Industrial fire brigades still send people with hoses into plants where a tank or roof may fail. They need a tracked, battery-driven firefighting robot with a remotely aimed water monitor. It goes in first, up stairs if it must, dragging its own hoses, while the crew stays outside and sees through its cameras.

The buyer outfits fire vehicles and delivers each robot to one site. He adds that site's own equipment on top and connects it inside, so the electrics must be easy to reach. One button must stop all powered motion. The crew must be able to aim the water by hand if the power fails, and to tow a dead robot out. Water left inside after use must not freeze there.

Fifty are wanted a year, at a works cost of about EUR 40,000 each. The maker is a sheet-metal and machining shop. It can't pay for moulds or dies at this volume, and two fitters build each robot.

| Need | Target or limit |
|---|---|
| Size | 950 mm wide, 1,700 long, 1,550 high at most |
| Mass | 500 kg at most, without added equipment |
| Added equipment on top | 1,200 N |
| Stairs | 35 degrees, rises up to 180 mm |
| Speed on the level | at least 1.0 m/s |
| Hose pull, dry level concrete | 2,000 N |
| Water | 2,400 l/min at 8 bar at the nozzle; 10 bar in the pipework |
| Hoses | two, each with a male G2 1/2 thread |
| Aim, robot standing | 40 degrees to each side, 10 to 75 degrees up |
| At full flow | stays put on dry level concrete |
| Endurance | 5 h at a mean draw of 550 W, 48 V supply |
| Surroundings | outdoors, wet, IP65 |

---

## What the jet and the stairs ask

2,400 l/min is 40 kg/s. At 8 bar the water leaves at √(2 × 800,000 / 1,000) = 40 m/s, so the jet pushes back with 40 × 40 = 1,600 N. With the nozzle's axis 0.82 m up, a level shot tips the robot backward with 1,310 N m. I plan for 386 kg, or 3,790 N, so the centre of mass must lie at least 350 mm ahead of the rear road wheels. The hull's middle lies about 540 mm ahead of them.

Rises of 180 mm at 35 degrees put the stair nosings 314 mm apart. With a full deck the robot weighs 508 kg and needs 508 × 9.81 × sin 35° = 2,860 N to climb.

## One long track instead of flippers

A short track with driven flippers turns more easily. But a flat run under 628 mm sometimes rests on a single nosing, and the flippers then need two more drives, which the cost aim doesn't allow. I choose one long track a side, with 790 mm between its first and sixth road wheels, so at least two nosings always carry it. The front idler's axle is 270 mm up, so a 180 mm nosing meets the track below the axle and lifts the bow.

Fixed wheels would be cheapest, but whichever pair crosses a nosing would then take most of the load. Each wheel therefore hangs on a trailing arm and can lift; the middle ones rise 43 mm. A 40 N/mm absorber spring, fitted 11 mm short, gives 440 N on a 98 mm lever: 43 N m. A twelfth of the empty weight asks 316 N × 136 mm = 43 N m. Shared evenly, a full deck would squeeze the springs only some 3 mm more, but its free space lies in front, so the front wheels give more. A polyurethane buffer ends the swing before the absorber bottoms.

## A steel tub with posts

The hull is 470 mm wide, with 8 mm sides on a folded 4 mm belly, all S235. Aluminium sides would save some 35 kg, which the mass limit doesn't ask for, and would cost more. Arms, absorbers, buffers and rollers sit on turned 42CrMo4 posts. A 6 mm S355 side plate ties the posts' outer ends.

## Driving and tensioning the tracks

A 2 kW, 3,000 rpm motor gives 6.4 N m. Through a 20:1 reducer this makes about 105 N m at the sprocket, with 240 N m at peak. At the track's 80.7 mm pitch radius, two sprockets pull 2,600 N continuously and 5,900 N at peak. The 10 N m motor brakes hold about 5,000 N.

The sprocket shaft runs in its own two 6207 bearings, in a housing bolted to the hull, so track pull doesn't load the reducer. The outer bearing pays for the overhang: at most 4.0 kN × 138 / 45 = 12 kN at peak torque.

A spring of about 1,000 N keeps the idler against the track as the arms move. Reversing at peak torque pulls the idler back with about 5.8 kN, so a steel sleeve inside the spring stops it after 2 mm.

## A jet that doesn't turn the monitor

The simple monitor points its nozzle straight off the tilt swivel. Here that is 180 mm beside the pan axis, and the jet would twist the pan drive with 1,600 × 0.18 = 288 N m. Instead, the tilting elbow dips and comes back, so the jet's line crosses both axes. The drives then carry only weight and friction. The tilting head with its water, some 11 kg at no more than 300 mm, asks 32 N m.

Each axis has a single-start worm and a 50-tooth bronze wheel, rated at 60 N m. The 4 N m gearmotor gives 200 N m before friction, so 30% efficiency is enough. A light brake holds the worm and slips when someone turns the handwheel. Both swivels share spigot, cap, bearings and wheel, which serves the cost aim. The jet puts 1,600 × 251 / 44 = 9.1 kN on the tilt swivel's nearer bearing, about half its static rating.

A cone in the nozzle's mouth leaves a 5.6 mm ring gap, which sets the flow. A sleeve slides 25 mm forward to turn fog into a jet, pushed by a 400 N actuator.

## Fifty sets without moulds or dies

Hull, deck, hump and side plates are laser-cut, and folded where needed. Posts, axles, wheels and rollers are turned; the arms are milled from block. The monitor's curved waterways can't be bored, so three A356 elbows are sand-cast round cores, with thick flanges for machining. The twin inlet is cast in stainless 304 and welded to turned ends; the feed pipe is standard DN80. The worms are hardened and ground 420 stainless.

Tracks, absorbers, motors, reducers, worm wheels, bearings and electrical units are bought. A track of our own would need a mould.

## Supply, stop and cables

A 48 V, 72 Ah battery lies low and forward, where its weight helps on stairs. The current for motors and monitor passes a fuse and a hand isolator on the tail, then a contactor. The stop button opens the contactor and drops a safety relay, which applies the track brakes, cuts the drivers' torque and disables the monitor's supply, even if the contactor has welded.

The monitor's cable crosses the pan joint in a free loop, held only at its plug and at a clip on the pan case. The mast's cables run inside its tube. The front cameras stand above 1,100 mm and see over the monitor unless its nozzle is raised steeply.

## Building it and opening it again

The tub is welded, tapped and coated. Sprocket shafts, posts, tensioners, arms and rollers go on from outside, with the reducers let in from above; then come the track and the side plate. Motors, equipment plate and battery follow from above. The deck closes the hull on a foam gasket; feed pipe, hump, monitor and mast follow.

For service, deck and everything on it lift off as one lid. Two people can do it once the monitor and any heavy added equipment are off, or a hoist can take it whole by four M10 eye bolts, if that equipment leaves their places free. The tracks are tensioned from the nose.

## Check against the brief

- **Size:** met. 856 mm over the hub nuts, 1,481 long (1,513 with the idlers fully forward), 1,380 to the antenna's tip.
- **Mass:** to be tested. The estimate is 386 kg; a first sum of the pieces comes nearer 426. The 28 solid wheel discs alone weigh 40 kg.
- **1,200 N on the deck:** met if spread. Over 396 x 250 mm, taken as a one-way strip, the 3 mm sheet sees about 160 MPa; S235 yields at 235. It may sag several millimetres, so heavy equipment wants a base plate. Four blind M10 bosses, 340 mm apart across and 200 mm along, are welded under the deck's free part to hold it, like those for the eye bolts. The two front places for eye bolts lie in line between these bosses, and the 1 mm name plate in their midst, so a base plate must leave those places open and clear the name plate. For its cable the deck has no hole; that needs the nose hatch described below.
- **Stairs:** to be tested. Empty, the climb takes 2,170 N of the 2,600 available, or 2,400 N at 426 kg; a full deck draws on the motors' overload. The hoses' drag and the tracks' own friction come on top; how long the motors bear that, and the balance with a full deck, must be worked out before release.
- **Speed:** met, 1.27 m/s at 150 rpm.
- **Hose pull:** to be tested. The drives have the force, but the tracks need a grip of 0.53.
- **Water:** to be tested. The gap passes the flow at 8 bar; losses between hoses and nozzle aren't measured. They may take 2 bar at most, yet the water runs at 13 m/s through the swivels' 62 mm bores, so they must be calculated first. At 10 bar the feed pipe sees 13 MPa; castings, welds and seals need a pressure test.
- **Hoses:** met, two female G2 1/2 mouths with check valves.
- **Aim:** met, 45 degrees each way and 5 to 85 up.
- **Staying put:** to be tested. It needs a grip of 0.42, which dry concrete should give; on foam or ice the robot will slide, and could crush whoever aims it by hand. Anywhere but on dry concrete, and there too until tests show that it holds, it may be aimed by hand only with the water shut off, and everyone must stand clear before it flows again.
- **Endurance:** to be tested. A 60 Ah battery would last 48 × 60 / 550 = 5.2 h, but only if nearly the whole nominal charge can be used; aged or cold, it would fall short. Counting on 80% of the charge takes 5 × 550 / (48 × 0.8) = 72 Ah, which the battery has; whether it still gives 80% when cold and aged has to be tested.
- **IP65:** to be tested.
- **One-button stop:** met in the circuit, to be proved on each robot.
- **Reaching the electrics:** missed in part. The lid uncovers all units in the hull at once, but 28 screws come out first, and it needs a hoist unless the monitor and heavy added equipment are taken off. A gasketed hatch in the nose, with a gland for the buyer's cable and a fused outlet behind it, must spare him the lid. Still to be worked out are its size and place, the outlet's voltage and current, which the buyer must name, and a lead from behind the contactor, through a relay that the monitor's 24 V supply holds in, so that the stop button cuts the outlet too, even if the contactor has welded; the charge socket may have to move.
- **Aiming by hand:** open. Each axis has a handwheel; tilting takes some 32 / (50 × 0.3) + 1 = 3.1 N m, or 39 N at the rim. But wherever the robot may slide, the water must be off meanwhile. The buyer must say whether that will do; if not, the robot needs an anchor.
- **Towing:** to be tested. There are two eyes, and an outside supply lifts the brakes, but the reducers must still turn backward.
- **Draining:** missed in part. The feed pipe empties itself; the tilting elbow's dip keeps water unless the nozzle is lowered. After use the nozzle must go down to 5 degrees, by its motor or by handwheel; a shallow puddle then stays behind the swivel's narrower bore, and has to be tested in frost. To empty it, the elbow needs a drain valve at its dip.
- **Cost:** not costed. Shared swivels, bought tracks and sand casting serve it, but quotes and working hours must still be summed against the EUR 40,000.

One more weak spot: no spray cools the hull, so the robot must keep its distance from flames. How far depends on the heat that tracks, seals and cameras bear, which isn't known yet; if the buyer needs it nearer, it must get a spray.

The model still lacks the nose hatch with its gland and fused outlet, and the tilting elbow's drain valve.

design.py (build123d, millimetres) builds the pieces and their assembly, and ends with product, the parts list, where each made piece names the folder of its shop programs. Its other words: bodies: what moves as one, the first standing still; joins: how the copies of a body hold; joints: a tree, each at 0 in the pose drawn; stops: copies that meet at the end of a range; loops: pins that close a linkage; couples: gears, screws, belts and cables; rolls: how it runs on the floor; springs: their two ends; cables: drawn only; order: each copy with the way it comes from, and how far; show: about six seconds of the product at work; along: threaded on before the wire is fixed; bends: pressed aside as the other moves; carries: the load of its use; yearly: how many are made in a year; spec: the ratings, loads, sizes and flows of such a product; drives: what moves each axis; tools: tool points with their payload. Part 1 of 5:

FILE: design.py
"""Tracked, stair-climbing firefighting robot with a remote water monitor. x is to its right, y forward, z up."""

import math

from build123d import *


SUBTRACT = Mode.SUBTRACT
SIDES = (1, -1)
COARSE = {3: 0.5, 4: 0.7, 5: 0.8, 6: 1, 8: 1.25, 10: 1.5, 12: 1.75, 16: 2}
CLEAR = {3: 3.4, 4: 4.5, 5: 5.5, 6: 6.6, 8: 9, 10: 11, 12: 13, 16: 17}
EDGE_BREAK = 0.3  # on the open cut edges of pieces that can't be tumbled: milled on the long plates, brushed on thin sheet


def polar(radius, angle, about=(0, 0)):
    return about[0] + radius * math.cos(math.radians(angle)), about[1] + radius * math.sin(math.radians(angle))


def ring_of(circle, count, first=0):
    return [polar(circle / 2, first + 360 * k / count) for k in range(count)]


def corners(a, b):
    return [(a, b), (-a, b), (-a, -b), (a, -b)]


def tangent(a, b):
    """Direction of a belt that runs anticlockwise from wheel a to wheel b, each (y, z, radius)."""
    return math.degrees(math.atan2(b[1] - a[1], b[0] - a[0]) - math.asin((b[2] - a[2]) / math.dist(a[:2], b[:2])))


# ---------------------------------------------------------------- hull and deck
HULL_W, WALL, BELLY_T, BELLY_R = 470, 8, 4, 5
HULL_X, INSIDE_X = HULL_W / 2, HULL_W / 2 - WALL
DECK_W, DECK_L, DECK_T, DECK_Z = 486, 1340, 3, 430
GASKET_T, GASKET_SET, STOP_RING_D = 3, 2, 15  # foam, squeezed a third until the deck meets its stop rings
RIM_Z = DECK_Z - DECK_T - GASKET_SET
TAIL_Y, FLOOR_Z = -753, 100
# The bow rises behind the ramp roller and runs on above the idler's underside, so that a step's edge can press the track in between the two and still meets rubber only
CHIN, HOLLOW, KNUCKLE = (470, FLOOR_Z), (505, 200), (630, 215)
HULL_LINE = [(-665, RIM_Z), (TAIL_Y, 342), (TAIL_Y, 155), (-695, FLOOR_Z), CHIN, HOLLOW, KNUCKLE, (660, RIM_Z)]
BELLY_LINE = HULL_LINE[:-1] + [(659.8, RIM_Z - 1.3)]
FRAME_T, FRAME_Y, WINDOW_X = 8, (-662, 654.7), 198
WINDOW_Y = (-624, 622)
BEAM_X, BEAM_T, BEAMS_Y, MAST_TAB = 195, 12, ((-45, 45), (-335, -240)), (-120, -402)  # under the deck, for pedestal and mast
TONGUE_X, TONGUE_W, TONGUES_Y, BEAM_SEAT = 221, 40, (0, -315), (29, 70, 10)  # each beam's ends are screwed down on seats in the hull
LIFT_POINTS, LIFT_BOSS = [(s * 170, y) for s in SIDES for y in (-500, 390)], (20, 22)  # M10, for eye bolts, round the lid's centre of mass
EQUIPMENT_POINTS = [(s * 170, y) for s in SIDES for y in (320, 520)]  # the same bosses, for added equipment
CABLE_HOLE, FACE_GAP = 24, 1.6  # FACE_GAP squeezes a 2 mm O-ring a fifth
SCREW_X = 215
SCREW_SEAL, SEAL_ROOM = (10, 5.7, 1), 13  # the beams' screws stand inside the gasket, so each has a bonded seal on the deck, which the hump's flange clears
DECK_SCREWS = [(s * SCREW_X, y) for s in SIDES for y in (-625, -375, -315, 375, 625)] + [(x, s * 640) for s in SIDES for x in (-172, 0, 172)]
HUMP_SCREWS = [(s * SCREW_X, y) for s in SIDES for y in (-188, -125, 0, 125, 188, 282)]
BACK_SCREWS = [(s * 94, -317) for s in SIDES]
METER_AT, METER_CUT, POWER_AT, ISOLATOR_AT, PANEL_HOLE = (-4, 272), (48, 24), (62, 269), (0, 198), 22.5  # 22 mm panel devices, IEC 60947-5-1
ISOLATOR_PEG, ISOLATOR_STUDS, ISOLATOR_L, KNOB_Z = (4.8, -19), 13, 68, 7  # the peg keeps the switch from turning: its diameter and place
CHARGE_AT, VENT_AT = (0, 125), (70, 125)  # across the nose, and up it from the knuckle
TOW_X, TOW_EYE, TOW_T, TOW_FOOT = 190, (45, 24, 20, 22), 12, (10, 110)  # the eye: up the nose, out from it, bore, radius
STOP_AT, LAMP_AT, MAST_AT, GLAND_AT = (136, -442), (147, 585), (-162, -359), (-34, 92)
NAME_PLATE, NAME_PLATE_Y = (260, 76, 1), 438
HUMP_T, HUMP_R, HUMP_Y, CROWN_END = 2, 2, (-300, 295), 115
HUMP_X, SKIRT_Z, CROWN_X, CROWN_Z, FLANGE_X = 198, 474, 62, 572, 228
HUMP_HALF = [(FLANGE_X, DECK_Z + HUMP_T), (HUMP_X, DECK_Z + HUMP_T), (HUMP_X, SKIRT_Z), (CROWN_X, CROWN_Z)]
HUMP_LINE = HUMP_HALF + [(-x, z) for x, z in reversed(HUMP_HALF)]
BACK_LINE = [(HUMP_Y[0] - 30, DECK_Z + HUMP_T), (HUMP_Y[0] - HUMP_T, DECK_Z + HUMP_T), (HUMP_Y[0] - HUMP_T, CROWN_Z)]
FRONT_LINE = [(HUMP_Y[1] + HUMP_T + 0.2, DECK_Z + 0.3), (HUMP_Y[1] + HUMP_T + 0.2, SKIRT_Z), (CROWN_END + 1.2, CROWN_Z - 0.2)]
PIPE_HOLE, CROWN_SCREW = 96, (0, -275)

# ---------------------------------------------------------------- running gear
TRACK_X, TRACK_W, CARCASS, TREAD, LINKS = 345, 150, 14, 14, 56
LUG_W, LUG_H, LUG_ROOT, LUG_TIP = 36, 14, 22, 12
WHEEL_D, WHEEL_W, WHEEL_PITCH, WHEEL_Y, WHEEL_FACE = 130, 44, 158, -584, 40
WHEEL_Z = CARCASS + TREAD + WHEEL_D / 2
WHEELS = [(WHEEL_Y + k * WHEEL_PITCH, WHEEL_Z) for k in range(6)] + [(352, 118)]
SPROCKET, SPROCKET_R, TEETH = (-650, 224), 70, 9
IDLER, IDLER_R, IDLER_W, IDLER_DISH = (598, 270), 82, 126, 10
ROLLER_R, ROLLER_W, RAMP_ROLLER = 28, 86, (462, 128)
TRACK_WHEELS = [(*SPROCKET, SPROCKET_R), *((*WHEELS[k], WHEEL_D / 2) for k in (0, 5, 6)), (*RAMP_ROLLER, ROLLER_R), (*IDLER, IDLER_R)]
RUNS = [tangent(a, b) for a, b in zip(TRACK_WHEELS, TRACK_WHEELS[1:] + TRACK_WHEELS[:1])]
TOP_RUN = polar(SPROCKET_R - ROLLER_R, RUNS[-1] - 90, SPROCKET)
ROLLERS = [polar(-along, RUNS[-1], TOP_RUN) for along in (180, 552, 894)] + [RAMP_ROLLER]
ARM_L, FRONT_ARM_L, ARM_T, ARM_W, ARM_DROP, ARM_BOSS, ARM_HUB = 192, 160, 38, 28, 45, 34, 60
EAR_D, CLEVIS, EYE_PIN = 22, (32, 16.4, 11), (10, 36)  # the absorber's lower eye sits in a slot of the arm: length, width and depth
# Each arm: length, swing, how far from the pivot its buffer and its absorber meet it, and the absorber's lean. The rear arm stops 17 mm short of the sprocket
ARMS = [(ARM_L, 9, 56, 134, 86), *[(ARM_L, 16, 56, 134, 86)] * 5, (FRONT_ARM_L, 11, 80, 40, 130)]
ABSORBER_L, ABSORBER_STROKE, EYE_W, SEATS = 120, 35, 16, (15, 94)  # the buffer meets the arm with 7 mm of this stroke left
BUFFER_D, BUFFER_BORE = 30, 20
K5, G6 = 0.01, -0.015  # a shaft against its bearing's bore: pressed where it turns, sliding where the ring is clamped
WHEEL_SEAT, WORM_SEAT, SWIVEL_SEAT = 46.99, 27.99, 104.985  # M7 seats in aluminium for bearings 6204, 7001 and 6915
ROLLER_SEAT, IDLER_SEAT = 27.975, 71.965  # N7 seats for the turning outer rings of bearings 6001 and 6207, which have C3 clearance for that and are also set with retaining compound
DRIVE_SEAT = 71.99  # a K7 seat for bearings 6207


def on_arm(pivot, along, across, swing=0):
    angle = 180 + ARM_DROP - swing
    return polar(across, angle + 90, polar(along, angle, pivot))


PIVOTS = [polar(arm[0], ARM_DROP, wheel) for arm, wheel in zip(ARMS, WHEELS)]
LOWER_EYES = [on_arm(pivot, arm[3], -ARM_W / 2) for pivot, arm in zip(PIVOTS, ARMS)]
UPPER_EYES = [polar(ABSORBER_L, arm[4], eye) for eye, arm in zip(LOWER_EYES, ARMS)]
BUFFERS = [on_arm(pivot, along, -(ARM_W + BUFFER_D) / 2, swing) for pivot, (_, swing, along, *_) in zip(PIVOTS, ARMS)]
PLATE_X, PLATE_T, BUSH_L = 392, 6, 40
POST_L, POST_X = PLATE_X - HULL_X, TRACK_X - HULL_X
TOMMY_Z, TOMMY_D = 40, 6  # a cross hole, to hold each post by while its nut is tightened
PLATE_LINE = [(-590, 200, 12), (426, 200, 20), (447, 108, 16), (478, 108, 16), (486, 212, 20), (486, 334, 12), (-590, 284, 12)]
ARCHES, ARCH_D = [on_arm(pivot, arm[0], 0, arm[1] + 2) for pivot, arm in zip(PIVOTS, ARMS)], WHEEL_D + 10  # room for the wheels, with the buffers squeezed
# The tensioner: a screw moves the nut by TAKE_UP, and a spring between nut and slide lets the idler follow the track by RECOIL
TAKE_UP, RECOIL = (-34, 18), (-2, 14)
SLIDE_T, LINER_T, GUIDE, GUIDE_WASHER = 25, 3, (16, 30), (30, 1.5)  # on ISO 7379 shoulder screws
SLIDE_X, GUIDES = HULL_X + LINER_T, [(590, 226), (590, 318), (518, 318)]
SLIDE_LINE = [(470, 247, 5), (505, 247, 12), (535, 206, 12), (628, 206, 20), (628, 338, 20), (470, 338, 5)]
LINER_LINE = [(452, 249, 5), (495, 249, 12), (530, 208, 12), (614, 208, 20), (620, 336, 12), (452, 336, 5)]
SCREW_Z, SCREW_HEAD_Y, SPRING_Y = 274, 661, (508, 570)  # the screw runs at about the axle's height, its head at the nose
TENSION_NUT, TENSION_SPRING, STOP_SLEEVE = (14, 30, 22), (4.5, 28, 9, 90), (17.9, 12.5)  # the spring's wire, diameter, coils and free length give 1,000 N
SLEEVE_SEAT = (18, 3)  # in the nut
WINDOW = (SPRING_Y[0] - TENSION_NUT[0] - RECOIL[1], SPRING_Y[1], TENSION_NUT[1] + 0.5)
IDLER_BEARING, IDLER_PILOT = (35, 72, 17), (30, 3)  # 6207
LUG_Y, LUG_T, LUG_SCREWS = 427, 20, [SCREW_Z + s * 17 for s in SIDES]  # the lug spans from the hull to the side plate
LUG_PLATE_T, LUG_PLATE_AT, LUG_PLATE_SCREWS = 10, (430, 291), [(-31, 19), (-31, 2), (0, 19), (0, -19), (35, 0)]
LUG_PLATE_LINE = [(45, 29), (-45, 29), (-45, 3), (-18, -29), (45, -29)]  # the front absorber slides in past its cut corner
HOUSING_X, HOUSING_PILOT, HOUSING_FLANGE, HOUSING_PCD = 196, 88, 130, 112
SHAFT_X, SPROCKET_X, HUB_L, SPROCKET_T, HUB_D, CAP_PCD = 92, 310, 76, 36, 64, 49
KEY, KEYS_X = (8, 7, 50), (140, 347)  # DIN 6885 A 8 x 7 x 50
REDUCER_X, WORM_RISE, MOTOR_FACE, MOTOR_L, MOTOR_HOLES = 138, 63, 95, 245, 51

# ---------------------------------------------------------------- water path
PIPE_D, PIPE_T, ELBOW_R, FEED_Z, PAN_Y = 88.9, 3.2, 76, 498, 25  # DN80 pipe and EN 10253 elbow under the hump
PIPE_END_L, PIPE_THREAD, FEED_END = 44, 88, -328  # M88 x 2
FOOT_PLATE, FOOT_Y, SADDLE_T, SADDLES_Y = (170, 320, 8), -120, 8, (-225, -75)
FOOT_SCREWS = [(s * 64, y) for s in SIDES for y in (-260, 15)]
NUT_Y, TAIL_L, FORK_Y, FORK_ANGLE, BRANCH_L, FORK_D, FORK_BORE, MOUTH_L = FEED_END - 24, 32, -436, 35, 82, 80, 70, 42
VALVE_D, VALVE_Z, VALVE_L, CLIP_GROOVE = 62, 3, 12, (65, 2.15)  # DIN 472 groove
HOSE_D, HOSE_PITCH, HOSE_SEAT, HOSE_THREAD_Z = 75.184, 2.309, 20.5, 24.5  # G2 1/2 of ISO 228
HOSE_GASKET = (76, VALVE_D, 3)  # the hose's end face squeezes it on its seat; a groove behind the thread keeps it in
NUT_FLUTES, NUT_FLUTE = ring_of(109, 8), (12, 22)  # for a hook spanner
DRAIN_Y, DRAIN_BOSS, PORT_SEAL = -311, (22, 12), (22, 14.7, 1.5)  # under the feed pipe, at the lowest point of the waterway
TAIL_START = FEED_END - PIPE_END_L
RISER_L, RISER_D, RISER_GROOVE = 34, 84, (27.5, 2.65)  # the monitor's base drops over the riser and its O-ring 76 x 2
BASE_SEAT, BASE_L, BASE_D, LOCK_Z, LOCK_ANGLES = 8, 32, 104, -23, range(30, 360, 60)
LOCK_SCREW, LOCK_POCKET = (7, 5, 16), (7.2, 4)  # six ISO 4028 set screws reach into the riser with their dog points, and fix the heading

# ---------------------------------------------------------------- monitor: both swivels, measured from the spigot's flange
FLANGE_D, FLANGE_PCD, PILOT_D, PILOT_H, RECESS = 118, 103, 80, 2, 3.6  # pilot and O-ring recess
JOURNAL, WATERWAY, LAND, SWIVEL_BEARING = 75, 62, 72, (75, 105, 16)  # 6915 bearings
CASE_D, CASE_Z, CASE_H, CASE_ROOM, CASE_FLAT, CAP_TOP = 144, 16, 58, 108, 74, 96
CASE_SCREWS = (32, 148, 225, 315)
CASE_PCD, CASE_TOP, RACES, RACE_SHOULDER, REGISTER = 130, CASE_Z + CASE_H, (19, 63), 98, (116, 65)  # the cap's register: diameter and floor
CAP_GROOVE = (112.8, 68, 2.65)  # in the cap's register, for an O-ring 112 x 2: floor, height and width
MODULE, WHEEL_TEETH, FLANK_ANGLE, BACKLASH, WORM_PITCH_D, FACE = 2, 50, 20, 0.08, 22.4, (39, 59)  # worm 2 x 22.4 of DIN 3976, one start
WHEEL_PITCH_D, LEAD, FLANK_SLOPE = MODULE * WHEEL_TEETH, math.pi * MODULE, math.tan(math.radians(FLANK_ANGLE))
WORM_Y, WORM_Z, BARREL_L, BARREL_HOLES, WORM_HALF = (WHEEL_PITCH_D + WORM_PITCH_D) / 2, sum(FACE) / 2, 62, 18, 18
WORM_PILOT, WORM_SHIM = (27.9, 5), (27.9, 20, 0.5)  # motor and cover bear on the outer rings, and the shim is picked to preload the pair by 0.02
WORM_RACES = (WORM_PILOT[1] - BARREL_L, BARREL_L - WORM_PILOT[1] - 8)
BARREL_RECESS, WORM_SEAL, SEAL_WALL, COVER_BORE = 34, (22, 11.9, 7), 2, 12.5  # an O-ring 30 x 2 at each end of the barrel, and a shaft seal 12 x 22 x 7 in the cover
HANDWHEELS_Z, HANDWHEEL_D, HUB_DEPTH, PIN_Z = {"pan": 108, "tilt": 126}, 160, 26, 10  # each rim has 25 mm or more of finger room
BRACKET_HOLES, COVER_T, BARREL_W, GEARMOTOR_L = 22, 5, 46, 160
DOG_ANGLE, DOG, STOP_R, STOP_ANGLE, STOP_PIN, PIN_SEAT = 300, (69, 14, 8), 65, 60, (10, 36), 22  # the spigot's dog meets the case's two pins 49 degrees to either side
TILT_CLOCK = -3 * 360 / WHEEL_TEETH
PAN_Z = FEED_Z + ELBOW_R + RISER_L + BASE_SEAT
CAST_D, CAST_BORE, CAST_R, PAN_RISE, PAN_BEND = 84, 70, 3, 10, 52
LOOP_SPAN, LOOP_LEAN, TILT_X, WORM_LEAN, ELEVATION = 148, 19, -180, 45, 65
LOOP_X, LEG_Z = TILT_X - CAP_TOP, PAN_Z + CAP_TOP + PAN_RISE + PAN_BEND
TILT_Y, TILT_Z = polar(LOOP_SPAN, LOOP_LEAN, (PAN_Y, LEG_Z))
DIP, DIP_R, RISE_R, NECK_L, NOZZLE_Z = 36, 100, 50, 22, 16
HANDLE_AT, HANDLE_BOSS, GRIP_L = (-192, 112), 52, 96  # high enough for 25 mm of finger room over the tilt swivel at every elevation
COCK_X, COCK_BOSS, GAUGE_AT, GAUGE_BOSS, BOSS_STOCK = -138, 50, (-100, LOOP_SPAN / 2), 50, 2  # both bosses are faced for bonded seals
NOZZLE_FLANGE, NOZZLE_PCD, BARREL_D, SPIDER_Z, SPIDER_T, MOUTH_Z, SEAL_Z = 106, 94, 70, 144, 14, 228, 172
SLEEVE_Z, SLEEVE_STEP, RING_Z, TEETH_Z, SLEEVE_END, RING_D, RIBS, STROKE = 108, 164, 205, 244, 266, 148, 12, 25
SLEEVE_BORE, WEAR_RING, WEAR_RINGS_Z = 70.4, (73, 70, 8), (111, 194)  # the sleeve runs on two PTFE rings, clear of the barrel
COLLAR_Z, COLLAR_T, ACTUATOR_X = 46, 10, 84
ROD_LUG_T, ROD_LUG_SCREWS, ROD_STUD_L = 6, [(62, s * 10) for s in SIDES], 15  # the actuator's stud passes through a lug under the sleeve's ring, and takes a locknut
DRIVER_BOX, KEYPAD_BOX, BOX_WALL, BOX_FLOOR, LID_T = (111, 150, 52), (143, 130, 66), 6, 4, 3  # walls
CORD_AT, CORD_GROOVE = 2.7, (2.8, 1.5)  # for a 2 mm cord round the rim
DRIVER_AT, DRIVER_SCREWS, GLANDS_Y, GLAND_Z = (10, 780), corners(22, 14), (-44, -16, 12), 36
FEED_LEAD_D, SERVICE_LOOP_Y = 6, 175  # the monitor's lead crosses the pan joint in a loop ahead of the pedestal, whose legs run forward to this y
P_CLIP, P_CLIP_REACH, P_CLIP_AT = (10, 10, 1), 16, (-42, 73)  # the clip's eye, width and tab; from its screw to the lead; the screw's place on the pan case
KEYPAD_AT, KEYPAD_LEAN, KEYPAD_SCREWS, KEYPAD_GLAND = (140, -18, 824), 24, [(x, y) for x in (-32, 32) for y in (-10, 26)], (46, 40)
KEYS = [*corners(43, 33), (0, 21), (0, -21), (25, 0), (-25, 0)]
READOUT_Y, READOUT, PILOT_LAMP_Y = 49, (42, 12), -46
BEZEL, LABEL_T, SIDE_LABEL, TOP_LABEL = (3, 3, 1), 1, (72, 34, 28), (44, 28, -16)  # the bezel's margin, width and thickness; each label's size and place
BRACKET_T, BRACKET_Y = 4, PAN_Y - CASE_FLAT
SHELF_Z = KEYPAD_AT[2] + (BRACKET_Y - BRACKET_T - KEYPAD_AT[1]) * math.tan(math.radians(KEYPAD_LEAN))
BRACKET_LINE = [polar(80, KEYPAD_LEAN, (BRACKET_Y - BRACKET_T, SHELF_Z)), (BRACKET_Y - BRACKET_T, SHELF_Z), (BRACKET_Y - BRACKET_T, 652)]
BOARD, BOARD_HOLES, STANDOFF_L = (80, 110, 2), corners(35, 50), 10
MAIN_PLUGS = {"supply": (29, 33), "right lamp": (30, 14), "stop": (30, 1), "contactor": (30, -12), "right driver": (30, -30), "24 V": (-8, 45),
              "monitor": (-29, 31), "left lamp": (-30, 12), "mast": (-30, -3), "power button": (-30, -18), "left driver": (-30, -33)}
MONITOR_PLUGS = {"feed": (-16, GLANDS_Y[0]), "pan": (-33, GLANDS_Y[1]), "tilt": (-33, GLANDS_Y[2]), "nozzle": (-26, 34), "keypad": (8, 47),
                 "pan brake": (10, -16), "tilt brake": (10, 27)}

# ---------------------------------------------------------------- mast, lamps, electrics
MAST_D, MAST_T, MAST_L, MAST_FOOT, MAST_PCD = 40, 2, 594, (78, 6), 63
BRIM_D, BRIM_T, HEAD_D, SKIRT_H, HEAD_H, HEAD_WALL, HEAD_LID = 210, 4, 132, 62, 122, 4, (138, 8)
HEAD_Z = DECK_Z + MAST_FOOT[1] + MAST_L + BRIM_T
BRIM_SCREWS, LID_SCREWS = ring_of(182, 4, 15), ring_of(121, 8, 22.5)
ANTENNAS, RADIO_AT = [(-20, 43), (-46, 8)], (48, 0)
EYES = [(-57, 100), (-14, 100), (90, 100), (90, 75)]  # bearing and height
SKIRT_FITTINGS, FITTING_Z = (-111, -41), 28
SKIRT_LEAN = math.degrees(math.atan((BRIM_D - 6 - HEAD_D) / 2 / SKIRT_H))
BALL_BAND = 86  # a narrow cylinder round the ball, for the chuck
BALL_D, LAMP_BORE, LAMP_FRONT, LAMP_Z, LAMP_SCREWS = 88, 56, 30, 60, [polar(24, a) for a in (-120, -30, 60, 150)]
BALL_FLAT, LAMP_FOOT_H, LAMP_STUD_L = 41.5, 6, 28  # the ball is aimed on its stud, and a jam nut under its flat locks it
LAMP_RIBS, LAMP_RIB_W = ((-17, 35), (-24, 31), (-31, 24)), 3.15
RAIL, RAIL_X, RAIL_Y = (25, 12), 172, (-340, 440)
RAIL_Z = FLOOR_Z + BELLY_T + RAIL[1]
BATTERY, BATTERY_Y, STRAPS_Y, TRAY_T, STRAP_T, PAD_T = (300, 420, 170), 250, (130, 370), 3, 3, 6
PAD, PAD_X, PAD_SET = (60, 30), 115, 4.4
TRAY_LINE = [(s * (BATTERY[1] / 2 + 2 * TRAY_T), z) for s, z in ((-1, 40), (-1, 0), (1, 0), (1, 40))]
STRAP_H = BATTERY[2] + PAD_SET + STRAP_T
STRAP_HALF = [(RAIL_X + 13, STRAP_T), (BATTERY[0] / 2 + 1 + STRAP_T, STRAP_T), (BATTERY[0] / 2 + 1 + STRAP_T, STRAP_H)]
STRAP_LINE = STRAP_HALF + [(-x, z) for x, z in reversed(STRAP_HALF)]
SHELF, SHELF_Y, SHELF_SCREWS = (370, 390, 4), -170, corners(RAIL_X, 105)  # its rear end slides in under the motors
CONTROL_AT = (0, 130)
# name: width, length, height, screw holes, places on the equipment plate
MODULES = {"Track driver": (96, 160, 50, corners(38, 74), [(108, -15), (-108, -15)]),
           "Contactor": (44, 76, 60, [(0, 32), (0, -32)], [(0, -68)]),
           "Safety relay": (72, 76, 44, [(0, 32), (0, -32)], [(0, -152)]),
           "Brake chopper": (110, 80, 44, corners(45, 34), [(108, -148)]),
           "Fuse holder": (30, 72, 30, [(0, 30), (0, -30)], [(22, 20)]),
           "Branch fuse holder": (30, 72, 30, [(0, 30), (0, -30)], [(-22, 20)]),
           "Auxiliary fuse holder": (24, 60, 26, [(0, 24), (0, -24)], [(-70, -140)]),
           "Converter 24 V": (74, 98, 32, [(0, 43), (0, -43)], [(112, 130)]),
           "Converter 12 V": (74, 98, 32, [(0, 43), (0, -43)], [(-112, 130)]),
           "Radio": (44, 84, 26, [(0, 36), (0, -36)], [])}


# ================================================================ sketches that many pieces use
def contour(points, plane=Plane.XY):
    """A closed outline; a third number rounds that corner."""
    with BuildSketch(plane) as sketch:
        Polygon(*(p[:2] for p in points), align=None)
        for radius in {p[2] for p in points if len(p) > 2}:
            spots = [p[:2] for p in points if p[2:] == (radius,)]
            fillet([v for v in sketch.vertices() if any(math.dist(tuple(v)[:2], p) < 1e-4 for p in spots)], radius)
    return sketch.sketch


def section(*points):
    """The half section of a turned piece, as (diameter, z); a third number chamfers that corner."""
    spots, out = [Vector(p[0] / 2, p[1]) for p in points], []
    for k, p in enumerate(points):
        near = (spots[k - 1], spots[(k + 1) % len(spots)])
        out += [spots[k] + (q - spots[k]).normalized() * p[2] for q in near] if len(p) > 2 else [spots[k]]
    return contour([(v.X, v.Y) for v in out], Plane.XZ)


def folded(line, t, radius, plane):
    """The section of a folded sheet: line is one face, and the metal lies to its left."""
    spots = [Vector(*p) for p in line]
    lefts = [Vector(a.Y - b.Y, b.X - a.X).normalized() for a, b in zip(spots, spots[1:])]
    face, back = [tuple(line[0])], [tuple(spots[0] + lefts[0] * t)[:2]]
    for p, a, b in zip(spots[1:], lefts, lefts[1:]):
        outer = a.cross(b).Z > 0
        face.append((p.X, p.Y, radius + t * outer))
        back.append((*tuple(p + (a + b) * (t / (1 + a.dot(b))))[:2], radius + t * (not outer)))
    return contour([*face, tuple(line[-1]), tuple(spots[-1] + lefts[-1] * t)[:2], *reversed(back)], plane)


def discs(spots, d, plane=Plane.XY):
    with BuildSketch(plane) as sketch:
        with Locations(*spots):
            Circle(d / 2)
    return sketch.sketch


def blind(d, depth, at=(0, 0, 0), into=(0, 0, -1), thread=0):
    """The room that a drill of diameter d leaves; with thread, a tapped hole of that size and length, drilled to depth."""
    core = d - COARSE[d] if thread else d
    steps = [(d, 0), (d, thread), (core, thread)] if thread else [(d, 0)]
    with BuildPart() as room:
        revolve(section((0, 0), *steps, (core, depth), (0, depth + 0.3 * core)), Axis.Z)
    return Plane(at, z_dir=into) * room.part


def keyway(bore, width, reach):
    with BuildSketch() as sketch:
        Circle(bore / 2)
        Rectangle(reach, width, align=(Align.MIN, Align.CENTER))
    return sketch.sketch


def key_seat(length, width, at):
    """The outline of a round-ended key along z, on a shaft's +x side."""
    with BuildSketch(Plane(at, x_dir=(0, 0, 1), z_dir=(1, 0, 0))) as sketch:
        SlotOverall(length, width)
    return sketch.sketch


def make_ring(outside, bore, length, edge=0.0):
    """Spacers, sleeves, bushes, rings and flat seals."""
    e = (edge,) if edge else ()
    with BuildPart() as ring:
        revolve(section((bore, 0, *e), (outside, 0, *e), (outside, length, *e), (bore, length, *e)), Axis.Z)
    return ring.part


# ================================================================ hull and deck
def make_hull_side():
    with BuildPart() as side:
        extrude(contour([HULL_LINE[0], *((*p, BELLY_R + BELLY_T) for p in HULL_LINE[1:-1]), HULL_LINE[-1]]), WALL, dir=(0, 0, 1))
        for spots, d in ((PIVOTS + BUFFERS, 16.5), (UPPER_EYES + ROLLERS, 10.5), (GUIDES, 12), ([SPROCKET], HOUSING_PILOT + 0.3),
                         ([polar(HOUSING_PCD / 2, 60 * k, SPROCKET) for k in range(6)] + [(LUG_Y, z) for z in LUG_SCREWS], CLEAR[8])):
            extrude(discs(spots, d), WALL, mode=SUBTRACT)
    return side.part


NOSE_LEAN = math.atan2(BELLY_LINE[-1][0] - KNUCKLE[0], BELLY_LINE[-1][1] - KNUCKLE[1])
NOSE_UP, NOSE_OUT = Vector(0, math.sin(NOSE_LEAN), math.cos(NOSE_LEAN)), Vector(0, math.cos(NOSE_LEAN), -math.sin(NOSE_LEAN))
CHARGE_SEAT, VENT_SEAT = (Plane(Vector(x, *KNUCKLE) + NOSE_UP * up, x_dir=(1, 0, 0), z_dir=NOSE_OUT) for x, up in (CHARGE_AT, VENT_AT))


def make_hull_belly():
    with BuildPart() as belly:
        extrude(folded(BELLY_LINE, BELLY_T, BELLY_R, Plane.YZ), INSIDE_X, both=True)
        with BuildSketch(Plane.XZ.offset(-TAIL_Y)):
            with Locations(METER_AT):
                RectangleRounded(*METER_CUT, 1)
            with Locations(POWER_AT, ISOLATOR_AT):
                Circle(PANEL_HOLE / 2)
            with Locations((ISOLATOR_AT[0], ISOLATOR_AT[1] + ISOLATOR_PEG[1])):
                Circle(ISOLATOR_PEG[0] / 2 + 0.1)
        extrude(amount=-BELLY_T, mode=SUBTRACT)
        for seat in (CHARGE_SEAT, VENT_SEAT):
            extrude(discs([(0, 0)], PANEL_HOLE, seat), 2 * BELLY_T, both=True, mode=SUBTRACT)
    return belly.part


def make_tow_eye():
    """For a shackle, to tow, winch or lash the robot by; x runs up the nose from the knuckle."""
    up, out, bore, radius = TOW_EYE
    with BuildPart() as eye:
        extrude(contour([(TOW_FOOT[0], 0), (TOW_FOOT[1], 0), (TOW_FOOT[1], 6), (up + 14, out + radius, radius), (up - radius, out + radius, radius), (TOW_FOOT[0], 6)]), TOW_T, dir=(0, 0, 1))
        extrude(discs([(up, out)], bore), TOW_T, mode=SUBTRACT)
    return eye.part


MAST_SCREWS = [polar(MAST_PCD / 2, 45 + 90 * k, MAST_AT) for k in range(4)]
SEAT_SCREWS = [(s * SCREW_X, y) for s in SIDES for y in TONGUES_Y]
RIM_SCREWS = [spot for spot in DECK_SCREWS + HUMP_SCREWS if spot not in SEAT_SCREWS]
BEAM_THREADS = ({10: FOOT_SCREWS[1::2]}, {10: FOOT_SCREWS[::2], 6: MAST_SCREWS, 5: BACK_SCREWS})


def make_rim(half_width, t, bore):
    """The deck frame and its gasket: a rim round one window, which is notched for the beams' tongues."""
    half, reach = TONGUE_W / 2 + 2, TONGUE_X + 1
    right = [(WINDOW_X, WINDOW_Y[0], 10), *(p for y in sorted(TONGUES_Y) for p in ((WINDOW_X, y - half, 3), (reach, y - half, 3), (reach, y + half, 3), (WINDOW_X, y + half, 3))), (WINDOW_X, WINDOW_Y[1], 10)]
    with BuildPart() as rim:
        extrude(contour([(-half_width, FRAME_Y[0]), (half_width, FRAME_Y[0]), (half_width, FRAME_Y[1]), (-half_width, FRAME_Y[1])]), t, dir=(0, 0, 1))
        extrude(contour(right + [(-x, y, r) for x, y, r in reversed(right)]), t, both=True, mode=SUBTRACT)
        extrude(discs(RIM_SCREWS, bore), t, mode=SUBTRACT)
    return rim.part


def make_deck_frame():
    return make_rim(INSIDE_X, FRAME_T, 5)


def make_deck_gasket():
    return make_rim(HULL_X, GASKET_T, STOP_RING_D)


def make_beam(k, outline, holes):
    with BuildPart() as beam:
        extrude(contour([(*p, 4) for p in outline]), BEAM_T, dir=(0, 0, 1))
        for size, spots in (*BEAM_THREADS[k].items(), *holes, (CLEAR[5], [(s * SCREW_X, TONGUES_Y[k]) for s in SIDES])):
            extrude(discs(spots, size), BEAM_T, mode=SUBTRACT)
    return beam.part


def tongue(s, k):
    """Its four corners, anticlockwise round the beam."""
    return [(s * x, TONGUES_Y[k] + s * side * TONGUE_W / 2) for x, side in ((BEAM_X, -1), (TONGUE_X, -1), (TONGUE_X, 1), (BEAM_X, 1))]


def make_front_beam():
    (rear, front), x = BEAMS_Y[0], BEAM_X
    return make_beam(0, [(-x, rear), (x, rear), *tongue(1, 0), (x, front), (-x, front), *tongue(-1, 0)], [])


def make_rear_beam():
    """Its tab reaches back under the mast."""
    (rear, front), x = BEAMS_Y[1], BEAM_X
    return make_beam(1, [(-x, MAST_TAB[1]), MAST_TAB, (MAST_TAB[0], rear), *tongue(1, 1)[1:], (x, front), (-x, front), *tongue(-1, 1)], [(CABLE_HOLE, [MAST_AT])])


SEAT_HOLE = (BEAM_SEAT[0] / 2 - INSIDE_X + SCREW_X, 0)


def make_beam_seat():
    with BuildPart() as seat:
        Box(*BEAM_SEAT, align=(Align.CENTER, Align.CENTER, Align.MIN))
        extrude(discs([SEAT_HOLE], 5), BEAM_SEAT[2], mode=SUBTRACT)
    return seat.part


def make_lifting_boss():
    d, length = LIFT_BOSS
    with BuildPart() as boss:
        revolve(section((0, 0), (d, 0, 1), (d, length, 0.5), (0, length)), Axis.Z)
        add(blind(10, 17.5, (0, 0, length), thread=14), mode=SUBTRACT)
    return boss.part


LAMPS = [(s * LAMP_AT[0], LAMP_AT[1]) for s in SIDES]
LAMP_HOLES = [(x + u, y + v) for x, y in LAMPS for u, v in LAMP_SCREWS]


DECK_OPENINGS = ((FOOT_SCREWS + LIFT_POINTS + EQUIPMENT_POINTS, CLEAR[10]), ([MAST_AT, *LAMPS], CABLE_HOLE), ([STOP_AT], PANEL_HOLE), ([GLAND_AT], 16.5))


def make_deck():
    with BuildPart() as deck:
        with BuildSketch():
            RectangleRounded(DECK_W, DECK_L, 3)
        extrude(amount=DECK_T)
        for spots, d in ((RIM_SCREWS + BACK_SCREWS, 6), (SEAT_SCREWS, CLEAR[5]), (MAST_SCREWS, 7), *DECK_OPENINGS, (LAMP_HOLES, 3)):
            extrude(discs(spots, d), DECK_T, mode=SUBTRACT)
    return deck.part


def make_name_plate():
    with BuildPart() as plate:
        with BuildSketch():
            RectangleRounded(*NAME_PLATE[:2], 3)
        extrude(amount=NAME_PLATE[2])
        chamfer(plate.edges().group_by(Axis.Z)[-1], EDGE_BREAK)
    return plate.part


SLOPE = math.atan2(CROWN_Z - SKIRT_Z, HUMP_X - CROWN_X)
SLOPE_L = math.dist((HUMP_X, SKIRT_Z), (CROWN_X, CROWN_Z))


def skin_rim(sheet, spot):
    """The cut edges round a folded sheet's outer skin; spot lies on that skin, which runs on through the bends."""
    skin = [sheet.faces().sort_by_distance(spot)[0]]
    for face in skin:
        skin += [other for other in sheet.faces() if other not in skin
                 and any(edge in face.edges() and face.normal_at(edge @ 0.5).get_angle(other.normal_at(edge @ 0.5)) < 1 for edge in other.edges())]
    rims = [edge for face in skin for edge in face.outer_wire().edges()]
    return [edge for edge in rims if rims.count(edge) == 1]


def hip_break(plane, hip):
    """What brushing takes off a hip's edge, which runs between the first two points of hip; it fades out short of the bends."""
    start, end = (plane.from_local_coords(point) for point in hip[:2])
    run, e = (end - start).normalized(), EDGE_BREAK
    return Solid.extrude(contour([(e, 0), (0, e), (-e, 0), (0, -e)], Plane(start + run, x_dir=plane.z_dir, z_dir=run)).face(), end - start - 2 * run)


def make_hump_shell(as_cut=False):
    """Crown, slopes, skirts and flanges in one sheet; the slopes are cut back for the hipped front."""
    low, high = ((HUMP_R + HUMP_T) * math.tan(a / 2) for a in (math.pi / 2 - SLOPE, SLOPE))
    with BuildPart() as shell:
        extrude(folded(HUMP_LINE, HUMP_T, HUMP_R, Plane.XZ.offset(-HUMP_Y[0])), HUMP_Y[1] - HUMP_Y[0], dir=(0, 1, 0))
        if not as_cut:
            chamfer(skin_rim(shell, (0, 0, CROWN_Z)), EDGE_BREAK)
        for s in SIDES:
            up = Vector(-s * math.cos(SLOPE), 0, math.sin(SLOPE))
            hip = [(low, HUMP_Y[1]), (SLOPE_L - high, CROWN_END), (SLOPE_L + 8, CROWN_END), (SLOPE_L + 8, HUMP_Y[1] + 5), (low, HUMP_Y[1] + 5)]
            slope = Plane((s * HUMP_X, 0, SKIRT_Z), x_dir=up, z_dir=up.cross(Vector(0, 1, 0)))
            extrude(contour(hip, slope), 8, both=True, mode=SUBTRACT)
            if not as_cut:
                add(hip_break(slope, hip), mode=SUBTRACT)
        with Locations((0, CROWN_END, CROWN_Z)):
            Box(2 * CROWN_X - 6, 200, 10, align=(Align.CENTER, Align.MIN, Align.CENTER), mode=SUBTRACT)
        for spot, d in (((0, PAN_Y), PIPE_HOLE), (GLAND_AT, PANEL_HOLE), (CROWN_SCREW, CLEAR[5])):
            extrude(discs([spot], d, Plane.XY.offset(CROWN_Z)), -HUMP_T, mode=SUBTRACT)
        for spot in HUMP_SCREWS:
            extrude(discs([spot], SEAL_ROOM if spot in SEAT_SCREWS else 6, Plane.XY.offset(DECK_Z)), HUMP_T, mode=SUBTRACT)
    return shell.part


def make_hump_back(as_cut=False):
    """Closes the hump behind; its slot is open below, so that the hump drops over the feed pipe."""
    tab, foot = 122, DECK_Z + HUMP_T + HUMP_R + 2
    with BuildPart() as back:
        extrude(folded(BACK_LINE[::-1], HUMP_T, HUMP_R, Plane.YZ), HUMP_X, both=True)
        for s in SIDES:
            extrude(contour([(s * HUMP_X, SKIRT_Z), (s * HUMP_X, CROWN_Z), (s * CROWN_X, CROWN_Z)], Plane.XZ), 400, both=True, mode=SUBTRACT)
            extrude(contour([(s * tab, DECK_Z), (s * HUMP_X, DECK_Z), (s * HUMP_X, foot), (s * tab, foot)], Plane.XZ), 400, both=True, mode=SUBTRACT)
        with BuildSketch(Plane.XZ):
            with Locations((0, FEED_Z - 50)):
                SlotCenterToCenter(100, PIPE_HOLE, rotation=90)
        extrude(amount=400, mode=SUBTRACT)
        extrude(discs(BACK_SCREWS, 6, Plane.XY.offset(DECK_Z)), HUMP_T, mode=SUBTRACT)
        if not as_cut:
            chamfer(skin_rim(back, (HUMP_X / 2, BACK_LINE[1][0], SKIRT_Z)), EDGE_BREAK)
    return back.part


def make_hump_front(as_cut=False):
    """The hipped face and the front skirt; it meets the shell corner to corner."""
    (y0, z0), (y1, z1) = FRONT_LINE[1:]
    length, half = math.hypot(y1 - y0, z1 - z0), HUMP_X - HUMP_T - 1.5
    slope = Plane((0, y0, z0), x_dir=(1, 0, 0), z_dir=(0, z0 - z1, y1 - y0))
    with BuildPart() as front:
        extrude(folded(FRONT_LINE, HUMP_T, HUMP_R, Plane.YZ), half, both=True)
        if not as_cut:
            chamfer(skin_rim(front, (0, y0, (DECK_Z + SKIRT_Z) / 2)), EDGE_BREAK)
        for s in SIDES:
            hip = [(s * half, 2.6), (s * (CROWN_X - 2), length), (s * (CROWN_X - 2), length + 5), (s * (half + 5), length + 5), (s * (half + 5), 2.6)]
            extrude(contour(hip, slope), 4, both=True, mode=SUBTRACT)
            if not as_cut:
                add(hip_break(slope, hip), mode=SUBTRACT)
    return front.part


# ================================================================ running gear
LUG_PLATE_HOLES = [(LUG_PLATE_AT[0] + y, LUG_PLATE_AT[1] + z) for y, z in LUG_PLATE_SCREWS]


def make_side_plate():
    with BuildPart() as plate:
        extrude(contour(PLATE_LINE), PLATE_T, dir=(0, 0, 1))
        for spots, d in ((ARCHES[1:], ARCH_D), (PIVOTS + BUFFERS, CLEAR[10]), (UPPER_EYES + LUG_PLATE_HOLES, CLEAR[8]), (ROLLERS, CLEAR[12])):
            extrude(discs(spots, d), PLATE_T, mode=SUBTRACT)
    return plate.part


def stud(d, length):
    """The threaded end of a post, which passes through the hull's side from z = 0."""
    return [(0, -length), (d, -length, COARSE[d] * 0.7), (d, 0)]


def make_pivot_post():
    """Carries an arm's bush, or its buffer."""
    shoulder = POST_X - BUSH_L / 2 - 0.2
    with BuildPart() as post:
        revolve(section(*stud(16, 30), (25, 0, 0.5), (25, shoulder, 0.5), (19.95, shoulder), (19.95, POST_L, 1), (0, POST_L)), Axis.Z)
        add(blind(10, 24, (0, 0, POST_L), thread=18), mode=SUBTRACT)
        extrude(discs([(0, TOMMY_Z)], TOMMY_D, Plane.YZ), 15, both=True, mode=SUBTRACT)
    return post.part


def make_spacer_post():
    """Carries an absorber's upper eye."""
    shoulder = POST_X - EYE_W / 2
    with BuildPart() as post:
        revolve(section(*stud(10, 22), (18, 0, 0.5), (18, shoulder, 0.5), (11.95, shoulder), (11.95, POST_L, 0.5), (0, POST_L)), Axis.Z)
        add(blind(8, 20, (0, 0, POST_L), thread=14), mode=SUBTRACT)
        extrude(discs([(0, TOMMY_Z)], TOMMY_D, Plane.YZ), 15, both=True, mode=SUBTRACT)
    return post.part


def make_roller_post():
    shoulder = POST_X - ROLLER_W / 2
    with BuildPart() as post:
        revolve(section(*stud(10, 22), (16, 0, 0.5), (16, shoulder, 0.3), (12 + G6, shoulder), (12 + G6, POST_L + 18, 1.2), (0, POST_L + 18)), Axis.Z)
        extrude(discs([(0, TOMMY_Z)], TOMMY_D, Plane.YZ), 15, both=True, mode=SUBTRACT)
    return post.part


def make_pivot_spacer():
    return make_ring(25, 20, PLATE_X - TRACK_X - BUSH_L / 2 - 0.2, 0.4)


def make_post_spacer():
    return make_ring(16, 12, PLATE_X - TRACK_X - EYE_W / 2, 0.4)


def make_roller_collar():
    return make_ring(16, 12.2, PLATE_X - TRACK_X - ROLLER_W / 2, 0.3)


def make_roller_sleeve():
    return make_ring(15, 12.2, ROLLER_W - 16, 0.3)


def make_idler_sleeve():
    return make_ring(42, IDLER_BEARING[0] + 0.2, IDLER_W - 2 * (IDLER_DISH + IDLER_BEARING[2]), 0.4)


def both_ends(half):
    """A half section (diameter, z), mirrored about z = 0."""
    return [*half, *((p[0], -p[1], *p[2:]) for p in reversed(half))]


def make_roller():
    w, d = ROLLER_W / 2, 2 * ROLLER_R
    with BuildPart() as roller:
        revolve(section(*both_ends([(24, 21), (d, 21, 1), (d, w, 1), (ROLLER_SEAT, w, 0.5), (ROLLER_SEAT, w - 8), (23, w - 8), (23, w - 10), (16, w - 10)])), Axis.Z)
    return roller.part


def make_idler():
    w, d, floor = IDLER_W / 2, 2 * IDLER_R, IDLER_W / 2 - IDLER_DISH
    seat = floor - IDLER_BEARING[2]
    with BuildPart() as idler:
        revolve(section(*both_ends([(d - 32, 22), (d, 22, 2), (d, w, 2), (d - 22, w), (d - 42, floor), (IDLER_SEAT, floor, 0.5), (IDLER_SEAT, seat), (65, seat)])), Axis.Z)
    return idler.part


def arm_outline(length, eye):
    with BuildSketch() as shank:
        Rectangle(length, ARM_W, align=(Align.MAX, Align.CENTER))
        for at, d in (((0, 0), ARM_HUB), ((-length, 0), ARM_BOSS), ((eye - length, -ARM_W / 2), EAR_D)):
            with Locations(at):
                Circle(d / 2)
        fillet([v for v in shank.vertices() if abs(abs(v.Y) - ARM_W / 2) < 1e-4], 9.5)
    return shank.sketch


def clevis_slot(length, eye):
    """The slot's outline on its floor."""
    with BuildSketch(Plane((eye - length, CLEVIS[2] - ARM_W / 2, ARM_T / 2), x_dir=(1, 0, 0), z_dir=(0, -1, 0))) as slot:
        RectangleRounded(*CLEVIS[:2], 5.5)
    return slot.sketch


def make_swing_arm(length=ARM_L, eye=ARMS[0][3]):
    """Wheel hub at the origin, pivot along -x; the absorber's pin is pressed through both cheeks of the ear."""
    with BuildPart() as arm:
        extrude(arm_outline(length, eye), ARM_T)
        extrude(clevis_slot(length, eye), ARM_W, mode=SUBTRACT)
        extrude(discs([(eye - length, -ARM_W / 2)], EYE_PIN[0] - 0.03), ARM_T, mode=SUBTRACT)
        bush_seat = section((0, 0), (25, 0), (24, 0.5), (24, ARM_T - 0.5), (25, ARM_T), (0, ARM_T))
        revolve(Pos(-length, 0, 0) * bush_seat, Axis((-length, 0, 0), (0, 0, 1)), mode=SUBTRACT)
        seats = section((0, ARM_T / 2), (0, -ARM_T / 2), *reversed(both_ends([(WHEEL_SEAT + 1, ARM_T / 2), (WHEEL_SEAT, ARM_T / 2 - 0.5), (WHEEL_SEAT, 5), (41, 5)])))
        revolve(Pos(0, 0, ARM_T / 2) * seats, Axis.Z, mode=SUBTRACT)  # two 6204 bearings
    return arm.part


def make_front_arm():
    return make_swing_arm(FRONT_ARM_L, ARMS[-1][3])


def make_wheel_axle():
    end = ARM_T / 2 + WHEEL_FACE + 12
    with BuildPart() as axle:
        revolve(section(*both_ends([(26, 5, 0.3), (20 + K5, 5), (20 + K5, ARM_T / 2), (19.95, ARM_T / 2 + 0.5), (19.95, 52, 1), (12, 52), (12, end, 1.2), (0, end)])), Axis.Z)
    return axle.part


def make_wheel_disc():
    """Its nose bears on the bearing's inner ring at z = 0."""
    rim = 3 + WHEEL_W
    with BuildPart() as disc:
        revolve(section((20, 0, 0.5), (27, 0), (27, 3), (WHEEL_D, 3, 2), (WHEEL_D, rim, 2), (WHEEL_D - 22, rim), (WHEEL_D - 30, rim - 4), (50, rim - 4), (44, WHEEL_FACE),
                        (13, WHEEL_FACE), (13, 35), (20, 35)), Axis.Z)
    return disc.part


WINDOW_CORNERS = [(y, SCREW_Z + s * WINDOW[2] / 2) for y, s in ((WINDOW[0], -1), (WINDOW[1], -1), (WINDOW[1], 1), (WINDOW[0], 1))]


def guide_slots():
    """One slot for each row of guide screws, as long as the idler's whole travel."""
    with BuildSketch() as slots:
        for row in {z for _, z in GUIDES}:
            rear, front = (end(y for y, z in GUIDES if z == row) - TAKE_UP[k] - RECOIL[1] for end, k in ((min, 1), (max, 0)))
            with Locations(((rear + front) / 2, row)):
                SlotCenterToCenter(front - rear, GUIDE[0] + 0.2)
    return slots.sketch

def make_idler_slide():
    """Its window holds the nut and the spring; the window's corners are drilled clear. A seat for the axle in each face lets it serve either side."""
    with BuildPart() as slide:
        extrude(contour(SLIDE_LINE), SLIDE_T, dir=(0, 0, 1))
        for room in (guide_slots(), contour(WINDOW_CORNERS), discs(WINDOW_CORNERS, 8.5)):
            extrude(room, SLIDE_T, dir=(0, 0, 1), mode=SUBTRACT)
        for z in (0, SLIDE_T):
            extrude(discs([IDLER], IDLER_PILOT[0] + 0.2, Plane.XY.offset(z)), IDLER_PILOT[1] + 0.3, both=True, mode=SUBTRACT)
        extrude(discs([(SCREW_Z, SLIDE_T / 2)], CLEAR[12], Plane.YZ), SCREW_HEAD_Y, mode=SUBTRACT)
    return slide.part


def make_slide_liner():
    """The slide runs on it; the slot clears the spring."""
    rear, front = SPRING_Y[0] + TAKE_UP[0], SPRING_Y[1] + TAKE_UP[1] + RECOIL[1]
    with BuildPart() as liner:
        extrude(contour(LINER_LINE), LINER_T, dir=(0, 0, 1))
        extrude(discs(GUIDES, GUIDE[0] + 0.4), LINER_T, mode=SUBTRACT)
        extrude(contour([(y, SCREW_Z + s * 9, 3) for y, s in ((rear - 3, -1), (front + 3, -1), (front + 3, 1), (rear - 3, 1))]), LINER_T, dir=(0, 0, 1), mode=SUBTRACT)
    return liner.part


def make_tension_nut():
    length, height, width = TENSION_NUT
    with BuildPart() as nut:
        Box(height, width, length, align=(Align.CENTER, Align.CENTER, Align.MIN))
        extrude(discs([(0, 0)], 12), length, mode=SUBTRACT)
        extrude(discs([(0, 0)], SLEEVE_SEAT[0], Plane.XY.offset(length)), -SLEEVE_SEAT[1], mode=SUBTRACT)
    return nut.part


def make_tension_spring():
    wire, outer, *_ = TENSION_SPRING
    return make_ring(outer, outer - 2 * wire, SPRING_Y[1] - SPRING_Y[0])


def make_stop_sleeve():
    """It guides the spring, and takes the track's pull when the robot backs or brakes."""
    return make_ring(*STOP_SLEEVE, SLEEVE_SEAT[1] + SPRING_Y[1] - SPRING_Y[0] + RECOIL[0], 0.4)


IDLER_SHOULDER = TRACK_X - SLIDE_X - SLIDE_T - IDLER_W / 2 + IDLER_DISH
IDLER_END = IDLER_SHOULDER + IDLER_W - 2 * IDLER_DISH


def make_idler_axle():
    (pilot, depth), journal = IDLER_PILOT, IDLER_BEARING[0] + G6
    with BuildPart() as axle:
        revolve(section((0, -depth), (pilot, -depth, 0.5), (pilot, 0), (48, 0, 0.5), (48, IDLER_SHOULDER - 6, 1), (42, IDLER_SHOULDER - 6), (42, IDLER_SHOULDER), (journal, IDLER_SHOULDER),
                        (journal, IDLER_END - 0.5, 1), (0, IDLER_END - 0.5)), Axis.Z)
        add(blind(12, 30, (0, 0, IDLER_END - 0.5), thread=24), mode=SUBTRACT)
    return axle.part


SCREW_OUT, LUG_L = LINER_T + SLIDE_T / 2, POST_L - LUG_PLATE_T
LUG_LINE = [(0, SCREW_Z - 26), (36, SCREW_Z - 26, 20), (LUG_L, LUG_PLATE_AT[1] - 9), (LUG_L, SCREW_Z + 26), (0, SCREW_Z + 26)]


def make_tension_lug():
    """x runs out from the hull's side, y is the height above the floor."""
    with BuildPart() as lug:
        extrude(contour(LUG_LINE), LUG_T, dir=(0, 0, 1))
        extrude(discs([(SCREW_OUT, SCREW_Z)], 12.5), LUG_T, mode=SUBTRACT)
        add([blind(8, 24, (0, z, LUG_T / 2), (1, 0, 0), thread=20) for z in LUG_SCREWS], mode=SUBTRACT)
    return lug.part


def make_lug_plate():
    with BuildPart() as plate:
        extrude(contour([(*p, 10) for p in LUG_PLATE_LINE]), LUG_PLATE_T, dir=(0, 0, 1))
        extrude(discs(LUG_PLATE_SCREWS, 8), LUG_PLATE_T, mode=SUBTRACT)
    return plate.part


TRACK_L = sum(math.sqrt(math.dist(a[:2], b[:2]) ** 2 - (a[2] - b[2]) ** 2) + a[2] * math.radians((run - before) % 360)
              for a, b, run, before in zip(TRACK_WHEELS, TRACK_WHEELS[1:] + TRACK_WHEELS[:1], RUNS, RUNS[-1:] + RUNS))
TRACK_PITCH = (TRACK_L - 2 * math.pi * SPROCKET_R) / (LINKS - TEETH)
CORD = TEETH * TRACK_PITCH / 2 / math.pi - SPROCKET_R
FIRST_GAP = RUNS[-1] - 90


def track_line(offset):
    """The track's line round its wheels, offset outward from its inner face."""
    with BuildLine() as line:
        for a, b, run, before in zip(TRACK_WHEELS, TRACK_WHEELS[1:] + TRACK_WHEELS[:1], RUNS, RUNS[-1:] + RUNS):
            CenterArc(a[:2], a[2] + offset, before - 90, (run - before) % 360)
            Line(polar(a[2] + offset, run - 90, a), polar(b[2] + offset, run - 90, b))
    return line.edges()


def link_places():
    """A plane on the track's inner face at each link: x along the track, y inward."""
    planes, along = [], 0
    for a, b, run, before in zip(TRACK_WHEELS, TRACK_WHEELS[1:] + TRACK_WHEELS[:1], RUNS, RUNS[-1:] + RUNS):
        arc, straight = (a[2] + CORD) * math.radians((run - before) % 360), math.sqrt(math.dist(a[:2], b[:2]) ** 2 - (a[2] - b[2]) ** 2)
        while len(planes) < LINKS and along < arc + straight:
            way = before + math.degrees(min(along, arc) / (a[2] + CORD))
            planes.append(Pos(*polar(max(along - arc, 0), way, polar(a[2], way - 90, a))) * Rot(0, 0, way))
            along += TRACK_PITCH
        along -= arc + straight
    return planes


def make_track():
    """Endless rubber track: three staggered tread blocks and one drive lug at each link."""
    root, top = -CARCASS + 4, -CARCASS - TREAD
    with BuildPart() as link:
        for z0, z1, lead in ((-TRACK_W / 2 + 1, -18, -4), (-15, 15, 5), (18, TRACK_W / 2 - 1, -4)):
            extrude(contour([(lead - 20, root), (lead - 14, top), (lead + 14, top), (lead + 20, root)], Plane.XY.offset(z0)), z1 - z0, dir=(0, 0, 1))
        for s in SIDES:
            extrude(contour([(s * TRACK_W / 2, -CARCASS - 4), (s * TRACK_W / 2, top), (s * (TRACK_W / 2 - 10), top)], Plane.ZY), 40, both=True, mode=SUBTRACT)
        extrude(contour([(-LUG_ROOT / 2, -3), (LUG_ROOT / 2, -3), (LUG_ROOT / 2, 0), (LUG_TIP / 2, LUG_H), (-LUG_TIP / 2, LUG_H), (-LUG_ROOT / 2, 0)]), LUG_W / 2, both=True)
    with BuildPart() as track:
        with BuildSketch():
            make_face(track_line(CARCASS))
            make_face(track_line(0), mode=SUBTRACT)
        extrude(amount=TRACK_W / 2, both=True)
        with Locations(*link_places()):
            add(link.part.solids())
    return track.part


def sprocket_gap():
    return contour([(SPROCKET_R - LUG_H - 1.5, -8, 5.5), (SPROCKET_R + 12, -17.9), (SPROCKET_R + 12, 17.9), (SPROCKET_R - LUG_H - 1.5, 8, 5.5)])


def sprocket_outline():
    gap = sprocket_gap()
    with BuildSketch() as teeth:
        Circle(SPROCKET_R)
        with PolarLocations(0, TEETH):
            add(gap, mode=SUBTRACT)
    return teeth.sketch


RIM_START = TRACK_X - SPROCKET_T / 2 - SPROCKET_X


def sprocket_blank():
    a, b = RIM_START, RIM_START + SPROCKET_T
    return section((30, 0, 0.5), (HUB_D, 0, 1), (HUB_D, a), (2 * SPROCKET_R, a), (2 * SPROCKET_R, b), (HUB_D, b), (HUB_D, HUB_L, 1), (30, HUB_L, 0.5))


def make_sprocket():
    with BuildPart() as sprocket:
        revolve(sprocket_blank(), Axis.Z)
        extrude(sprocket_outline(), HUB_L, mode=Mode.INTERSECT)
        extrude(keyway(30, KEY[0], 18.3), HUB_L, mode=SUBTRACT)
        for x, y in ring_of(CAP_PCD, 4, 45):
            add(blind(6, 18, (x, y, HUB_L), thread=14), mode=SUBTRACT)
    return sprocket.part


def make_sprocket_cap():
    with BuildPart() as cap:
        extrude(discs([(0, 0)], HUB_D + 4), PLATE_T)
        extrude(discs([(0, 0)], CLEAR[10]), PLATE_T, mode=SUBTRACT)
        extrude(discs(ring_of(CAP_PCD, 4, 45), CLEAR[6]), PLATE_T, mode=SUBTRACT)
    return cap.part


DRIVE_RACES, SHAFT_END, KEY_FLOORS = (198, 243), SPROCKET_X + HUB_L - 1, (8.5, 11)


def drive_shaft_blank():
    inner, outer = DRIVE_RACES
    return section((0, SHAFT_X), (24.96, SHAFT_X, 1), (24.96, inner - 1), (35 + K5, inner - 1, 0.8), (35 + K5, inner + 17), (42, inner + 17, 0.5), (42, outer, 0.5),
                   (35 + K5, outer), (35 + K5, outer + 17), (34.96, outer + 18), (34.96, SPROCKET_X, 0.8), (29.96, SPROCKET_X), (29.96, SHAFT_END, 1), (0, SHAFT_END))


def make_drive_shaft():
    """z is the distance from the robot's middle."""
    with BuildPart() as shaft:
        revolve(drive_shaft_blank(), Axis.Z)
        for z, floor in zip(KEYS_X, KEY_FLOORS):
            extrude(key_seat(KEY[2], KEY[0], (floor, 0, z)), 10, mode=SUBTRACT)
        add(blind(10, 28, (0, 0, SHAFT_END), thread=22), mode=SUBTRACT)
    return shaft.part


def make_drive_housing():
    """Two 6207 bearings and a 35 x 55 x 8 shaft seal."""
    seat = DRIVE_RACES[1] + 17
    with BuildPart() as housing:
        revolve(section((DRIVE_SEAT, HOUSING_X, 1), (HOUSING_PILOT, HOUSING_X, 1), (HOUSING_PILOT, HULL_X), (HOUSING_FLANGE, HULL_X, 0.5), (HOUSING_FLANGE, HULL_X + 10, 1), (HOUSING_PILOT, HULL_X + 10),
                        (HOUSING_PILOT, seat + 12, 2), (55, seat + 12, 1), (55, seat + 2), (62, seat + 2), (62, seat), (DRIVE_SEAT, seat)), Axis.Z)
        extrude(discs(ring_of(HOUSING_PCD, 6), CLEAR[8], Plane.XY.offset(HULL_X)), 10, mode=SUBTRACT)
    return housing.part


# ================================================================ water path
def make_pipe_end():
    with BuildPart() as end:
        revolve(section((82, 0), (PIPE_D, 0, 1), (PIPE_D, 20), (85, 20), (85, 24), (PIPE_THREAD, 24), (PIPE_THREAD, PIPE_END_L, 1.4), (PILOT_D - 0.1, PIPE_END_L),
                        (PILOT_D - 0.1, PIPE_END_L + PILOT_H, 0.3), (FORK_BORE, PIPE_END_L + PILOT_H), (FORK_BORE, 18)), Axis.Z)
    return end.part


LOCK_SEATS = [((*polar(RISER_D / 2, a), RISER_L + BASE_SEAT + LOCK_Z), (*polar(-1, a), 0)) for a in LOCK_ANGLES]
